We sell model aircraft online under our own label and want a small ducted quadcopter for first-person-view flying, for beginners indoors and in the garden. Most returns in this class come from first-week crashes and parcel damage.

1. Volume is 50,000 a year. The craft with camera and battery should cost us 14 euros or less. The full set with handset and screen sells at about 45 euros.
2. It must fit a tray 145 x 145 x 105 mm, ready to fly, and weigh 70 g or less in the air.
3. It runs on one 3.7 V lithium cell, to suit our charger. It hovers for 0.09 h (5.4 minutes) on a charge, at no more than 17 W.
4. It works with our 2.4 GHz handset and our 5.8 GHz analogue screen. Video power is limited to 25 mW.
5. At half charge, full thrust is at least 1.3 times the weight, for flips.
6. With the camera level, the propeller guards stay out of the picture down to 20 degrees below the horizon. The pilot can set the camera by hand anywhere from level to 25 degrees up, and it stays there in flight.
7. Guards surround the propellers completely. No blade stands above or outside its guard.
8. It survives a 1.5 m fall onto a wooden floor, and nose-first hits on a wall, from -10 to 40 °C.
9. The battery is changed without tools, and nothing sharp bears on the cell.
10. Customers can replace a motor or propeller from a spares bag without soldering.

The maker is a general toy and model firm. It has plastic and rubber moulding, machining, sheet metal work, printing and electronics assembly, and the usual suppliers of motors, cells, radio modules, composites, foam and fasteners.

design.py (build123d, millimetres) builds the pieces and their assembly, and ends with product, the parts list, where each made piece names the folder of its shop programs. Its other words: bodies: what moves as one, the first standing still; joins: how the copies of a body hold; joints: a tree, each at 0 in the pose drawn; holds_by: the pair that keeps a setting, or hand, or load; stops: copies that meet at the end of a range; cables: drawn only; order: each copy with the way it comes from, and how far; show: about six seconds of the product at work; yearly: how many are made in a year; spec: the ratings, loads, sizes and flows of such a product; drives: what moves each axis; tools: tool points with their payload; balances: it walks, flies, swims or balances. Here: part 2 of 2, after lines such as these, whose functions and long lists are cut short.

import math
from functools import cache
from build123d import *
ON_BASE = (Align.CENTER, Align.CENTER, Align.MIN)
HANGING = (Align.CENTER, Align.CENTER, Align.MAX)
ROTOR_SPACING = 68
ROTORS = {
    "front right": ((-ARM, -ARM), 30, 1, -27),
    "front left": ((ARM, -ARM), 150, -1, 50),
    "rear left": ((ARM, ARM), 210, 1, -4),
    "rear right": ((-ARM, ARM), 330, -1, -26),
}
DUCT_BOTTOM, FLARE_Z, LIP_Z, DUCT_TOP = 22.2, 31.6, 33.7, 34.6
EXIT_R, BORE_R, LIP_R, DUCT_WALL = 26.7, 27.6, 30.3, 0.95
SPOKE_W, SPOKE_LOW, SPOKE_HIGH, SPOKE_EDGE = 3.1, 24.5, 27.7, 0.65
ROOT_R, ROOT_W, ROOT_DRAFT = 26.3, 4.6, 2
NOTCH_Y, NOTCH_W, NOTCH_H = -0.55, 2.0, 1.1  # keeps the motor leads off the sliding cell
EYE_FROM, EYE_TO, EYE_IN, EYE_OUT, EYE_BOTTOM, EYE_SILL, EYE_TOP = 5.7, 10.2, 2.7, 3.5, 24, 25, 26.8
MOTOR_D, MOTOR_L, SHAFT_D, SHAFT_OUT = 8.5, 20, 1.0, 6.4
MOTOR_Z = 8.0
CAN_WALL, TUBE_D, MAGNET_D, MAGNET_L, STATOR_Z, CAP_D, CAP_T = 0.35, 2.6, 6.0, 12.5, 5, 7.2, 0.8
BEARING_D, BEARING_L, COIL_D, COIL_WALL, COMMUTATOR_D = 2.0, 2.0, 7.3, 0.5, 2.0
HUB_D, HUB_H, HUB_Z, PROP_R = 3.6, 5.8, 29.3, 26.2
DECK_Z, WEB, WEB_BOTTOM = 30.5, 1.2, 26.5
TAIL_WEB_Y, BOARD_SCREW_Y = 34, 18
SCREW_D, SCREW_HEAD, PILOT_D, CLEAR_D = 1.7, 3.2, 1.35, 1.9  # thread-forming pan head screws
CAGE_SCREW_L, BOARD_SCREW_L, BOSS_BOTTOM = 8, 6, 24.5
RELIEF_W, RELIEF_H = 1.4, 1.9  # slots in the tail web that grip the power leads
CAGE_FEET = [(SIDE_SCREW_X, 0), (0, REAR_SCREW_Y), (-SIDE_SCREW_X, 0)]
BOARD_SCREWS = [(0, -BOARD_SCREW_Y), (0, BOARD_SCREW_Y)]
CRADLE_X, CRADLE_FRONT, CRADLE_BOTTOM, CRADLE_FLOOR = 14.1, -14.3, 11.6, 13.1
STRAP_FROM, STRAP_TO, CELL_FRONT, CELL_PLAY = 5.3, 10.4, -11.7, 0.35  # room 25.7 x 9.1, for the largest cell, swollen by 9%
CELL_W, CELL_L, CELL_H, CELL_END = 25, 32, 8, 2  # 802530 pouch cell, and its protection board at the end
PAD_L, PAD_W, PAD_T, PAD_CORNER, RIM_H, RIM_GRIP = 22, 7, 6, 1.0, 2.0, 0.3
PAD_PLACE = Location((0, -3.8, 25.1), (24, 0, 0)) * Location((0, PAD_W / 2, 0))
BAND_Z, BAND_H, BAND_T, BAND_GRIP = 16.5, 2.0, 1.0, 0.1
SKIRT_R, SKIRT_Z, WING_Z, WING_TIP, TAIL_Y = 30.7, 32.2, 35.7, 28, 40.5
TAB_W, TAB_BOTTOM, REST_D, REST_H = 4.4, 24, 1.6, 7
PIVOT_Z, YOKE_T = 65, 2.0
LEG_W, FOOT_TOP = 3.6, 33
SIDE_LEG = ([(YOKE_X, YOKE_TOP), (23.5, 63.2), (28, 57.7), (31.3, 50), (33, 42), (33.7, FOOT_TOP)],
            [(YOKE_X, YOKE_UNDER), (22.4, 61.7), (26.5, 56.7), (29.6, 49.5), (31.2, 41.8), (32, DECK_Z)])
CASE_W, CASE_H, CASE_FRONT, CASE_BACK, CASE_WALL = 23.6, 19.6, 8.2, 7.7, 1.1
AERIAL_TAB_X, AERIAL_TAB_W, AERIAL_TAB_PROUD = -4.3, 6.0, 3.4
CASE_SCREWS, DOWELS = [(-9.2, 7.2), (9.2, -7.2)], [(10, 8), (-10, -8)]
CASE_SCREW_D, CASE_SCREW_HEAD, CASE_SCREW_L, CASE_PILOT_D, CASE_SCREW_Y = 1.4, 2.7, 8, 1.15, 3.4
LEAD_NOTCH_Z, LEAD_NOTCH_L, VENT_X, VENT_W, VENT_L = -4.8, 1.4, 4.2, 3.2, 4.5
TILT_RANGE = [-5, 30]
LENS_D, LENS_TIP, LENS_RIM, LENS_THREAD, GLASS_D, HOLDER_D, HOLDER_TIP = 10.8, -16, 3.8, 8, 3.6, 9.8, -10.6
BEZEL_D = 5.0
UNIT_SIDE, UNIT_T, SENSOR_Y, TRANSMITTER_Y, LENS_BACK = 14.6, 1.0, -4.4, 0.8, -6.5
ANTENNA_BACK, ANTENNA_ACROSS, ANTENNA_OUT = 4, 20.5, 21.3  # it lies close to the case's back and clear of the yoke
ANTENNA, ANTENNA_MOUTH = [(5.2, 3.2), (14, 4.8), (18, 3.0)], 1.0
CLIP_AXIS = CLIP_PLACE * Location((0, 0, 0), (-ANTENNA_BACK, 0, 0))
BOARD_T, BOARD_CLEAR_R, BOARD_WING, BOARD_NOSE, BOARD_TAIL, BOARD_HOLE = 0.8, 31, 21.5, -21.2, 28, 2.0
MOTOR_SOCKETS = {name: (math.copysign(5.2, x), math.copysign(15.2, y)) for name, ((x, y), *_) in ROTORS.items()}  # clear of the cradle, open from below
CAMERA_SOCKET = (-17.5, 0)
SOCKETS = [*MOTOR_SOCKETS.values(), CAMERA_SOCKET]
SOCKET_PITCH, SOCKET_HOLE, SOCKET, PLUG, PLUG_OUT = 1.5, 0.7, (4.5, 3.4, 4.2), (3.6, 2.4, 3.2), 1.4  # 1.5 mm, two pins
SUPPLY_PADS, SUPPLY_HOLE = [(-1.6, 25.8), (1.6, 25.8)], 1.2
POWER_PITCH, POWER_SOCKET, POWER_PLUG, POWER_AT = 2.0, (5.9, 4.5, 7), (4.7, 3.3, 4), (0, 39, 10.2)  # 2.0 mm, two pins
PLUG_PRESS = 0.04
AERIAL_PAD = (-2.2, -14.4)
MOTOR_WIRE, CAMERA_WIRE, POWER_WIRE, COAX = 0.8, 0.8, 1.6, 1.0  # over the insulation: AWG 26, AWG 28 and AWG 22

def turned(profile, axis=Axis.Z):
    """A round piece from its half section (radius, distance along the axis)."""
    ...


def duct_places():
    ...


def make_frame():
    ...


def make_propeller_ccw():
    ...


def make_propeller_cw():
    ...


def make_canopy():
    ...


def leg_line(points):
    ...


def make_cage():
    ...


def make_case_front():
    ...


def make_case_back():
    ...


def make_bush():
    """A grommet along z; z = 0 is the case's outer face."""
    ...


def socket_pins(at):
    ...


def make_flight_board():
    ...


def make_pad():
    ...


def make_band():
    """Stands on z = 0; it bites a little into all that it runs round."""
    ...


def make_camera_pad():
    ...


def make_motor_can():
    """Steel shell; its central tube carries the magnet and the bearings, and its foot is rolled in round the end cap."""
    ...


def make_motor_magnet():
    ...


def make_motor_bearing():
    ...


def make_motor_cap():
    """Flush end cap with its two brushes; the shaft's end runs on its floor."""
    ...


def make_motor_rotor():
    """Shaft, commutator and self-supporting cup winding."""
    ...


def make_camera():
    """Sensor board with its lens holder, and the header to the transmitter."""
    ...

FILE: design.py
def make_transmitter():
    """Board with its shield can, and the tab that carries the channel button and the solder bead of the coax."""
    top = CASE_H / 2 + AERIAL_TAB_PROUD
    with BuildPart() as transmitter:
        with BuildSketch(Plane.XZ.offset(-TRANSMITTER_Y)):
            Rectangle(UNIT_SIDE, UNIT_SIDE)
            with Locations((AERIAL_TAB_X, 0)):
                Rectangle(AERIAL_TAB_W, top, align=(Align.CENTER, Align.MIN))
        extrude(amount=-UNIT_T)
        with BuildSketch(Plane.XZ.offset(-TRANSMITTER_Y - UNIT_T)):
            RectangleRounded(11, 11, 0.5)
        extrude(amount=-2)
        with BuildSketch(Plane.XZ.offset(-TRANSMITTER_Y)):
            with Locations((AERIAL_TAB_X, top - 1.7)):
                Rectangle(3, 2)
        extrude(amount=0.6)
        with Locations((AERIAL_TAB_X - 0.8, TRANSMITTER_Y + UNIT_T, top)):
            Cylinder(COAX * 0.8, 2, align=HANGING)
    return transmitter.part


def make_lens():
    r, barrel, glass, face = LENS_D / 2, LENS_THREAD / 2, GLASS_D / 2, LENS_TIP + 0.5
    return turned([(0, face + 1.1), (glass, face + 1.1), (glass, face + 0.4), (BEZEL_D / 2 - 0.3, face + 0.1), (BEZEL_D / 2, face + 0.1), (BEZEL_D / 2, face + 0.5),
                   (r - 1.8, face), (r - 0.7, face), (r - 0.7, LENS_TIP), (r - 0.3, LENS_TIP),
                   (r, LENS_TIP + 0.3), (r, LENS_TIP + LENS_RIM), (barrel, LENS_TIP + LENS_RIM), (barrel, LENS_BACK), (0, LENS_BACK)], Axis.Y)


def make_lens_glass():
    r, seat = GLASS_D / 2, LENS_TIP + 1.6
    with BuildPart() as glass:
        with BuildSketch():
            with BuildLine():
                Polyline((0, seat - 1.5), (0, seat), (r, seat), (r, seat - 0.7))
                TangentArc((0, seat - 1.5), (r, seat - 0.7), tangent=(1, 0))
            make_face()
        revolve(axis=Axis.Y)
    return glass.part


def make_antenna():
    """Hangs from its top at z = 0, where the heat-shrink stands open round the coax."""
    mouth = ANTENNA[0][1] / 2 - 0.5
    profile, z = [(0, -ANTENNA_MOUTH), (mouth, -ANTENNA_MOUTH), (mouth, 0)], 0
    for length, d in ANTENNA:
        profile += [(d / 2, z - 0.6 * (z < 0)), (d / 2, z - length + 0.6)]
        z -= length
    return turned([*profile, (ANTENNA[-1][1] / 2 - 0.6, z), (0, z)])


def make_cell():
    """Lies along +y from its front end; the protection board is under the tape at the rear, which tapers."""
    with BuildPart() as cell:
        Box(CELL_W, CELL_L, CELL_H, align=(Align.CENTER, Align.MIN, Align.MIN))
        fillet(cell.edges().filter_by(Axis.Y), 1.2)
        fillet(cell.faces().sort_by(Axis.Y)[0].edges(), 0.5)
        with BuildSketch(Plane.YZ):
            Polygon((0, 0), (CELL_L, 0), (CELL_L, CELL_H - 1.6), (CELL_L - CELL_END, CELL_H), (0, CELL_H), align=None)
        extrude(amount=CELL_W, both=True, mode=Mode.INTERSECT)
        with BuildSketch() as plan:
            Rectangle(CELL_W, CELL_L, align=(Align.CENTER, Align.MIN))
            chamfer(plan.vertices().group_by(Axis.Y)[-1], CELL_END)
        extrude(amount=CELL_H, mode=Mode.INTERSECT)
    return cell.part


def socket(size, plug, pins):
    """A shroud on z = 0, open toward +z, with a key slot."""
    with BuildPart() as shroud:
        Box(*size, align=ON_BASE)
        with Locations((0, 0, size[2])):
            Box(*plug, align=HANGING, mode=Mode.SUBTRACT)
            with Locations((0, size[1] / 2)):
                Box(1.2, size[1], plug[2], align=HANGING, mode=Mode.SUBTRACT)
        for x, y in pins:
            with Locations((x, y)):
                Cylinder(SOCKET_HOLE / 2 - 0.1, BOARD_T + 0.6, align=HANGING)
    return shroud.part


def plug(size, nose, out):
    """Its grip stands on z = 0; its nose and key point to -z."""
    with BuildPart() as housing:
        Box(size[0], size[1], out, align=ON_BASE)
        Box(nose[0] + PLUG_PRESS, nose[1] + PLUG_PRESS, nose[2], align=HANGING)
        chamfer(housing.edges().group_by(Axis.Z)[0], 0.3)
        with Locations((0, nose[1] / 2)):
            Box(1, size[1] - nose[1], nose[2] - 0.5, align=HANGING)
    return housing.part


def make_socket():
    return socket(SOCKET, PLUG, socket_pins((0, 0)))


def make_plug():
    return plug(SOCKET, PLUG, PLUG_OUT)


def make_power_socket():
    return socket(POWER_SOCKET, POWER_PLUG, [])


def make_power_plug():
    return plug(POWER_SOCKET, POWER_PLUG, 2 * PLUG_OUT)


def screw(d, head_d, length):
    r, head, high = d / 2, head_d / 2, 0.82 * d
    blank = turned([(0, -length), (0.15, -length), (r, 0.8 * d - length), (r, 0), (head, 0), (head, high - 0.6), (head - 0.2, high - 0.25), (head - 0.5, high), (0, high)])
    with BuildPart() as piece:
        add(blank)
        with BuildSketch(Plane.XY.offset(high)):
            Rectangle(d, 0.45)
            Rectangle(0.45, d)
        extrude(amount=-0.8, mode=Mode.SUBTRACT)
    return piece.part


def make_cage_screw():
    return screw(SCREW_D, SCREW_HEAD, CAGE_SCREW_L)


def make_board_screw():
    return screw(SCREW_D, SCREW_HEAD, BOARD_SCREW_L)


def make_case_screw():
    return screw(CASE_SCREW_D, CASE_SCREW_HEAD, CASE_SCREW_L)


# ---------------------------------------------------------------- places and leads
PIVOT = Location((0, 0, PIVOT_Z))
ANTENNA_PLACE = PIVOT * CLIP_AXIS * Location((0, 0, ANTENNA_OUT))
ANTENNA_UP = Plane(ANTENNA_PLACE).z_dir
POWER_PLACE = Location(POWER_AT, (90, 0, 0))
PLUG_END_Z = DECK_Z - SOCKET[2] - PLUG_OUT


def motor_places(lift=0):
    return [place * Location((0, 0, MOTOR_Z + lift)) for place in duct_places()]


def propeller_places(hand):
    return [Location((*centre, HUB_Z), (0, 0, blade)) for centre, _, sense, blade in ROTORS.values() if sense == hand]


def socket_places(lift=0):
    """Those on the right are turned half round, so that every keyed plug has its plus lead on the inner pin."""
    return [Location((x, y, DECK_Z - lift), (180, 0, 0 if x > 0 else 180)) for x, y in SOCKETS]


def lead(d, colour, points, first, last, riding=()):
    """A wire through points, leaving the first and reaching the last in the ways given; its first points may ride on other bodies than the frame."""
    points = [Vector(point) for point in points]
    ways = [Vector(first), *((b - a).normalized() + (c - b).normalized() for a, b, c in zip(points, points[1:], points[2:])), Vector(last)]
    figures = lambda vector: [round(value, 2) for value in vector]
    return {"d": d, "finish": f"{colour} plastic",
            "through": [[riding[k] if k < len(riding) else "frame", figures(point), figures(way.normalized())] for k, (point, way) in enumerate(zip(points, ways))]}


def motor_leads(name):
    """Out of the pod's inboard window, up through the eye, along the spoke, through the ring's notch and up into the plug."""
    centre, way, hand, _ = ROTORS[name]
    place, (x, y), slot = Location((*centre, 0), (0, 0, way)), MOTOR_SOCKETS[name], -(EYE_IN + SPOKE_W / 2) / 2
    under, wires = DUCT_BOTTOM + NOTCH_H / 2, []
    for side, colour in zip((-1, 1), ("red", "blue") if hand < 0 else ("black", "white")):
        s = side * (MOTOR_WIRE / 2 + 0.05)
        in_duct = [(0.3, s, MOTOR_Z), (2.8, s - 0.2, MOTOR_Z - 2.6), (5.3, s - 0.7, MOTOR_Z), (5.9, s - 1.5, 15), (6.7 - s, slot, EYE_BOTTOM - 1.2),
                   (EYE_TO - 1, slot, EYE_SILL + 1 + s), (14, slot + 0.2, EYE_SILL + 0.2 + s), (21, s - 1.2, under + 0.7), (ROOT_R - 0.6, s + NOTCH_Y, under), (EXIT_R + 1.5, s + NOTCH_Y, under)]
        points = [(place * Location(point)).position for point in in_duct]
        pin = Vector(x + side * SOCKET_PITCH / 2 * math.copysign(1, -y), y, PLUG_END_Z)
        way_in = (Vector(points[-1].X, points[-1].Y, PLUG_END_Z) - pin).normalized()
        points += [pin + way_in * 3 * MOTOR_WIRE - Vector(0, 0, PLUG_END_Z - under), pin]
        wires.append(lead(MOTOR_WIRE, colour, points, (0, 0, -1), (0, 0, 1)))
    return wires


def camera_leads():
    """A twisted pair: out of the case under the right bush, with slack for the tilt, down the right leg, and up into its plug."""
    arch, notch, steps, wires = leg_line(SIDE_LEG[1]), PIVOT_Z + LEAD_NOTCH_Z, 16, []
    for side, colour in ((1, "#a8182c"), (-1, "black")):
        s, pin = side * (CAMERA_WIRE / 2 + 0.05), CAMERA_SOCKET[0] + side * SOCKET_PITCH / 2
        y = LEAD_NOTCH_L * (2 + side) / 4
        points = [(-UNIT_SIDE / 2, y, notch), (-CASE_W / 2 - 0.4, y, notch), (-16, 0.2 + s, notch + 0.8)]
        for k in range(steps + 1):
            along, twist = 0.06 + 0.92 * k / steps, k * math.pi / 2
            at, way, inward = arch @ along, arch % along, 1.4 + s * math.sin(twist)
            points.append((-at.X - way.Y * inward, s * math.cos(twist) - 0.9, at.Y - way.X * inward))
        points += [(-WING_TIP - 2.3, s - 0.5, TAB_BOTTOM + 1.5), (-WING_TIP + 1.5, s, TAB_BOTTOM - 2.2), (pin - 3.2, s, TAB_BOTTOM - 2.3), (pin, CAMERA_SOCKET[1], PLUG_END_Z)]
        wires.append(lead(CAMERA_WIRE, colour, points, (-1, 0, 0), (0, 0, 1), ["camera"] * 2))
    return wires


def power_leads():
    """From the board through the tail web's slots, round in a loop to the socket, which hangs below the cell's way, and from the cell to the plug."""
    _, y, z = POWER_AT
    end, loop, slot, wires = y - POWER_SOCKET[2] - 2 * PLUG_OUT, 5, WEB_BOTTOM + RELIEF_H - POWER_WIRE / 2 - 0.1, []
    for (pad_x, pad_y), colour in zip(SUPPLY_PADS, ("red", "black")):
        x = math.copysign(POWER_PITCH / 2, pad_x)
        points = [(pad_x, pad_y, DECK_Z), (pad_x, pad_y + loop, slot), (pad_x, TAIL_WEB_Y, slot), (pad_x, y + 2, slot - 2.5), (pad_x, y + loop, z + loop + 1), (x, y, z)]
        wires.append(lead(POWER_WIRE, colour, points, (0, 0.4, -1), (0, -1, 0)))
        wires.append(lead(POWER_WIRE, colour, [(x, CELL_FRONT + CELL_L, CRADLE_FLOOR + 2), (x, end, z)], (0, 1, 0), (0, 1, 0)))
    return wires


def aerial_leads():
    """The video coax from the transmitter's tab over into the dipole, and the receiver's quarter-wave wire under the spine."""
    tab = Vector(AERIAL_TAB_X - 0.8, TRANSMITTER_Y + UNIT_T, PIVOT_Z + CASE_H / 2 + AERIAL_TAB_PROUD)
    top = ANTENNA_PLACE.position
    coax = lead(COAX, "black", [tab, (-4.8, 3.4, 85.5), (-3.2, 6.4, 90.8), (-0.6, 9, 92.4), top - ANTENNA_UP * ANTENNA_MOUTH], (0, 0.15, 1), -ANTENNA_UP, ["camera"] * 5)
    x, y = AERIAL_PAD
    whip = lead(0.5, "white", [(x, y, DECK_Z + BOARD_T), (x + 0.5, y + 4, WING_Z), (-1.5, 0, WING_Z + 1), (-1, 14.5, WING_Z + 0.8)], (0, 0, 1), (0, 1, 0))
    return [coax, whip]


if __name__ == "__main__":
    bearing = make_motor_bearing()
    assembly = Compound(children=[
        Location() * make_frame(),  # Frame-1
        *[place * make_motor_can() for place in motor_places()],  # Motor can
        *[place * make_motor_magnet() for place in motor_places(STATOR_Z)],  # Motor magnet
        *[place * bearing for place in motor_places(STATOR_Z) + motor_places(MOTOR_L - BEARING_L)],  # Motor bearing
        *[place * make_motor_cap() for place in motor_places()],  # Motor cap
        *[place * make_motor_rotor() for place in motor_places()],  # Motor rotor
        *[place * make_propeller_ccw() for place in propeller_places(1)],  # Propeller CCW
        *[place * make_propeller_cw() for place in propeller_places(-1)],  # Propeller CW
        Location((0, 0, DECK_Z)) * make_flight_board(),  # Flight board-1
        *[place * make_socket() for place in socket_places()],  # Socket
        *[place * make_plug() for place in socket_places(SOCKET[2])],  # Plug
        *[Location((*at, DECK_Z + BOARD_T)) * make_board_screw() for at in BOARD_SCREWS],  # Board screw
        PAD_PLACE * Location((0, 0, -PAD_T)) * make_pad(),  # Pad-1
        Location((0, CELL_FRONT, CRADLE_FLOOR)) * make_cell(),  # Battery-1
        Location((0, 0, BAND_Z)) * make_band(),  # Band-1
        POWER_PLACE * make_power_socket(),  # Power socket-1
        POWER_PLACE * Location((0, 0, POWER_SOCKET[2])) * make_power_plug(),  # Power plug-1
        Location() * make_canopy(),  # Canopy-1
        Location() * make_cage(),  # Cage-1
        *[Location((*at, FOOT_TOP)) * make_cage_screw() for at in CAGE_FEET],  # Cage screw
        *[PIVOT * Location((side * CASE_W / 2, 0, 0), (0, side * 90, 0)) * make_bush() for side in (-1, 1)],  # Pivot bush
        PIVOT * make_case_back(),  # Case back-1
        PIVOT * make_case_front(),  # Case front-1
        PIVOT * Location((0, CASE_BACK - CASE_WALL, 0), (90, 0, 0)) * make_camera_pad(),  # Camera pad-1
        *[PIVOT * Location((x, CASE_SCREW_Y, z), (-90, 0, 0)) * make_case_screw() for x, z in CASE_SCREWS],  # Case screw
        PIVOT * make_camera(),  # Camera-1
        PIVOT * make_transmitter(),  # Transmitter-1
        PIVOT * make_lens(),  # Lens-1
        PIVOT * make_lens_glass(),  # Lens glass-1
        ANTENNA_PLACE * make_antenna(),  # Antenna-1
    ])

BLACK = "#2b2b2d plastic"
MOTOR = "8520 coreless DC motor 3.7 V, 50,000 rpm free, 8.5 x 20, shaft 1.0, two of each hand"
CAMERA = "FPV camera 600 TVL, 2.1 mm lens, with 5.8 GHz 25 mW transmitter, 3.7 V 0.25 A, with its own converter for 2.9 to 5.5 V"
PROPELLERS = dict(zip(ROTORS, ("Propeller CCW-1", "Propeller CW-1", "Propeller CCW-2", "Propeller CW-2")))
ROTOR_NUMBERS = dict(zip(ROTORS, range(1, 5)))
CAMERA_UNIT = ["Camera-1", "Transmitter-1", "Lens-1", "Lens glass-1"]
UP, DOWN, FORE, AFT = [0, 0, 1], [0, 0, -1], [0, -1, 0], [0, 1, 0]


def copies(name, count):
    return [f"{name}-{k}" for k in range(1, count + 1)]


def lens_thread(male, start, end):
    return {"male": male, "d": LENS_THREAD, "pitch": 0.5, "from": [0, start, 0], "to": [0, end, 0]}


def spin(turns):
    return {f"{name} rotor": 360 * turns * rotor[2] for name, rotor in ROTORS.items()}


product = {
    "name": "FPV mini ducted quadcopter",
    "yearly": 50000,
    "pieces": {
        "Frame": {"folder": "frame", "material": "PP", "finish": BLACK},  # PP impact copolymer, tough to -20 C
        "Propeller CCW": {"folder": "propeller_ccw", "material": "PA6", "finish": "#3a3a3d plastic"},
        "Propeller CW": {"folder": "propeller_cw", "material": "PA6", "finish": "#3a3a3d plastic"},
        "Canopy": {"folder": "canopy", "material": "ABS", "finish": "#26349c plastic"},
        "Cage": {"folder": "cage", "material": "PA6", "finish": BLACK},
        "Case front": {"folder": "case_front", "material": "ABS", "finish": BLACK},
        "Case back": {"folder": "case_back", "material": "ABS", "finish": BLACK},
        "Pivot bush": {"folder": "pivot_bush", "material": "silicone", "finish": "#80858f rubber"},
        "Flight board": {"folder": "flight_board", "material": "FR4", "finish": "green plastic"},
        "Pad": {"folder": "pad", "material": "foam", "finish": "black rubber"},
        "Camera pad": {"folder": "camera_pad", "material": "foam", "finish": "black rubber"},
        "Band": {"folder": "band", "material": "silicone", "finish": "#80858f rubber"},
        "Motor can": {"bought": MOTOR, "material": "steel", "finish": "nickel", "grams": 1.7},
        "Motor magnet": {"bought": MOTOR, "material": "steel", "finish": "blackened steel", "grams": 1.9},
        "Motor bearing": {"bought": MOTOR, "material": "sintered bronze", "finish": "bronze", "grams": 0.03},
        "Motor cap": {"bought": MOTOR, "material": "PA6", "finish": "#b8b4a6 plastic", "grams": 0.3},
        "Motor rotor": {"bought": MOTOR, "material": "steel", "finish": "steel", "grams": 1.0},
        "Camera": {"bought": CAMERA, "material": "FR4", "finish": "#18181a plastic", "grams": 1.1, "threads": [lens_thread(False, HOLDER_TIP, SENSOR_Y - 0.8)]},
        "Transmitter": {"bought": CAMERA, "material": "FR4", "finish": "#18181a plastic", "grams": 1.3},
        "Lens": {"bought": CAMERA, "material": "PC", "finish": "#18181a plastic", "grams": 0.8, "threads": [lens_thread(True, LENS_TIP + LENS_RIM, LENS_BACK)]},
        "Lens glass": {"bought": CAMERA, "material": "glass", "finish": "#4a4554 glass", "grams": 0.1},
        "Antenna": {"bought": "5.8 GHz sleeve dipole whip in heat-shrink, on its coaxial lead", "material": "rubber", "finish": "black rubber", "grams": 0.6},
        "Battery": {"bought": "LiPo pouch cell 802530, 3.7 V 500 mAh 30C, 8 x 25 x 32 with its protection board", "material": "aluminium", "finish": "#55565a plastic", "grams": 13},
        "Socket": {"bought": "board socket, two pins, 1.5 mm, 3 A continuous on AWG 26", "material": "PA6", "finish": "white plastic", "grams": 0.06},
        "Plug": {"bought": "lead plug, two pins, 1.5 mm, 3 A continuous on AWG 26", "material": "PA6", "finish": "white plastic", "grams": 0.04},
        "Power socket": {"bought": "battery lead socket, two solid pins, 2.0 mm, 9 A continuous, 15 A burst", "material": "PA6", "finish": "white plastic", "grams": 0.25},
        "Power plug": {"bought": "battery lead plug, two solid pins, 2.0 mm, 9 A continuous, 15 A burst", "material": "PA6", "finish": "white plastic", "grams": 0.25},
        "Cage screw": {"bought": f"TAPPING {SCREW_D}x{CAGE_SCREW_L}", "finish": "nickel"},
        "Board screw": {"bought": f"TAPPING {SCREW_D}x{BOARD_SCREW_L}", "finish": "nickel"},
        "Case screw": {"bought": f"TAPPING {CASE_SCREW_D}x{CASE_SCREW_L}", "finish": "nickel"},
    },
    "bodies": {
        "frame": ["Frame-1"],
        **{f"{name} propeller": [f"Motor rotor-{k}", PROPELLERS[name]] for name, k in ROTOR_NUMBERS.items()},
        "camera": ["Case back-1", "Case front-1", "Camera pad-1", *copies("Case screw", 2), *copies("Pivot bush", 2), *CAMERA_UNIT, "Antenna-1"],
    },
    "joins": [
        *[[can, "Frame-1", kind] for can in copies("Motor can", 4) for kind in ("press", "snap")],
        *[[PROPELLERS[name], f"Motor rotor-{k}", "press"] for name, k in ROTOR_NUMBERS.items()],
        *[[shroud, "Flight board-1", "solder"] for shroud in copies("Socket", 5)],
        *[[housing, shroud, "press"] for housing, shroud in zip(copies("Plug", 5), copies("Socket", 5))],
        ["Power plug-1", "Power socket-1", "press"],
        ["Pad-1", "Frame-1", "press"],
        ["Band-1", "Frame-1", "press"],
        ["Camera pad-1", "Case back-1", "glue"],
        ["Antenna-1", "Case back-1", "press"],
        ["Canopy-1", "Frame-1", "snap"],
        ["Lens glass-1", "Lens-1", "glue"],
    ],
    "joints": [
        *[{"name": f"{name} rotor", "type": "hinge", "on": "frame", "moves": f"{name} propeller", "at": [*centre, MOTOR_Z + MOTOR_L - 1], "axis": UP} for name, (centre, *_) in ROTORS.items()],
        {"name": "camera tilt", "type": "hinge", "on": "frame", "moves": "camera", "at": [0, 0, PIVOT_Z], "axis": [-1, 0, 0], "range": TILT_RANGE, "holds_by": ["Pivot bush-1", "Cage-1"]},
    ],
    "stops": [
        *[{"joint": "camera tilt", "at": end, "between": ["Case back-1", "Cage-1"]} for end in TILT_RANGE],
    ],
    # Direct drive, 0.7 mN m an ampere, 0.72 ohm; cell, plug, leads and shunt have 0.06 ohm. Hover: 17,000 rpm, 0.95 mN m, 1.5 A in each motor.
    # Full throttle on a full cell: 23,400 rpm, 2.6 A each, 3.5 V at the board, 114 g of thrust; at mid charge: 21,600 rpm, 2.2 A, 3.15 V, 97 g
    "drives": [{"joint": f"{name} rotor", "by": [f"Motor can-{k}", f"Motor rotor-{k}"], "rated": 0.0012, "peak": 0.002, "speed": 140000, "brake": False} for name, k in ROTOR_NUMBERS.items()],
    "tools": [{"on": "Lens-1", "at": [0, LENS_TIP, PIVOT_Z], "payload_kg": 0}],
    "balances": True,
    # Rails. VBAT, 3.7 V: from the cell (15 A) through the 2.0 mm plug and AWG 22 leads, 4.5 A in hover and 10.6 A at full throttle on a full cell.
    #        +2V8, 2.8 V: from regulator U4 on the board, 50 mA, for controller U1, inertial sensor U2 and receiver U3.
    # Motors front right, front left, rear left, rear right: low-side switches Q1 to Q4 (5 A) with flyback diodes D1 to D4 (2 A mean, 0.6 A in use),
    #        sockets J1 to J4 (3 A), each by its own pair of AWG 26 leads, 2.9 A at peak. Red (plus) and blue turn clockwise, white (plus) and black anticlockwise.
    # Limits: the switches close in turn, so U1 reads each motor's current on shunt R15. It holds each to 2.9 A, stops one that is blocked for 0.3 s,
    #        holds the sum to 9 A after 5 s, and eases the throttle to keep VBAT over 3.0 V, above what regulator and camera need.
    # Camera and transmitter: VBAT at socket J5, by the twisted pair, 0.25 A. Video leaves by the coax to the dipole.
    # There is no brake, encoder or stop button: the controller cuts the motors when the signal is lost, and the plug isolates the craft.
    "cables": [*(wire for name in ROTORS for wire in motor_leads(name)), *camera_leads(), *power_leads(), *aerial_leads()],
    # Plugs, the power socket and the antenna come on the leads of their motor, camera, board or cell; their steps here are where they are plugged or clipped in
    "order": [
        {"put": ["Frame-1"]},
        {"put": ["Pad-1"], "from": DOWN, "travel": 25},
        *[{"put": [f"Motor can-{k}", f"Motor magnet-{k}", f"Motor bearing-{k}", f"Motor bearing-{k + 4}", f"Motor cap-{k}", f"Motor rotor-{k}"], "from": UP, "travel": 30} for k in ROTOR_NUMBERS.values()],
        {"group": "board", "steps": [{"put": ["Flight board-1"]}, {"put": copies("Socket", 5), "from": DOWN, "travel": 5}]},
        {"put": ["@board"], "from": UP, "travel": 15},
        {"put": copies("Board screw", 2), "from": UP, "travel": 10},
        {"put": copies("Plug", 4), "from": DOWN, "travel": 20},
        {"put": ["Canopy-1"], "from": UP, "travel": 15},
        {"group": "camera cage", "steps": [
            {"put": ["Cage-1"]},
            {"put": ["Pivot bush-1"], "path": [[6, 0, 0], [0, 0, 10]]},
            {"put": ["Pivot bush-2"], "path": [[-6, 0, 0], [0, 0, 10]]},
            {"put": ["Case back-1"], "path": [[0, 2.75, 0], [0, 0, -45]]},
            {"put": ["Camera pad-1"], "from": FORE, "travel": 15},
            # The dipole goes into its clip while the camera still hangs loose on the coax; the camera then comes down in front of the case's back
            {"put": ["Antenna-1"], "from": list(ANTENNA_UP), "travel": 30},
            {"put": CAMERA_UNIT, "path": [[0, -2, 0], [0, -2, 1.5], [0, 0, 20]]},
            {"put": ["Case front-1"], "from": FORE, "travel": 22},
            {"put": copies("Case screw", 2), "from": AFT, "travel": 15},
        ]},
        {"put": ["@camera cage"], "from": UP, "travel": 20},
        {"put": copies("Cage screw", 3), "from": UP, "travel": 10},
        {"put": ["Plug-5"], "from": DOWN, "travel": 35},
        *[{"put": [PROPELLERS[name]], "path": [[0, 0, 9], [2 * x, 2 * y, 0]]} for name, ((x, y), *_) in ROTORS.items()],
        {"put": ["Battery-1"], "from": AFT, "travel": 80},
        {"put": ["Band-1"], "from": DOWN, "travel": 25},
        {"put": ["Power plug-1"], "from": DOWN, "travel": 20},
        {"put": ["Power socket-1"], "from": AFT, "travel": 40},
    ],
    "show": [
        {"move": {"camera tilt": 22}, "seconds": 1.2},
        {"move": spin(2), "seconds": 1.3},
        {"move": spin(12), "seconds": 2.5, "steady": True},
        {"move": {**spin(14), "camera tilt": 0}, "seconds": 1.3},
    ],
    "spec": {"grams": 63, "size": [ROTOR_SPACING + 2 * LIP_R, ROTOR_SPACING + 2 * LIP_R, None], "volts": 3.7, "watts": 17, "run_hours": 0.09},
}
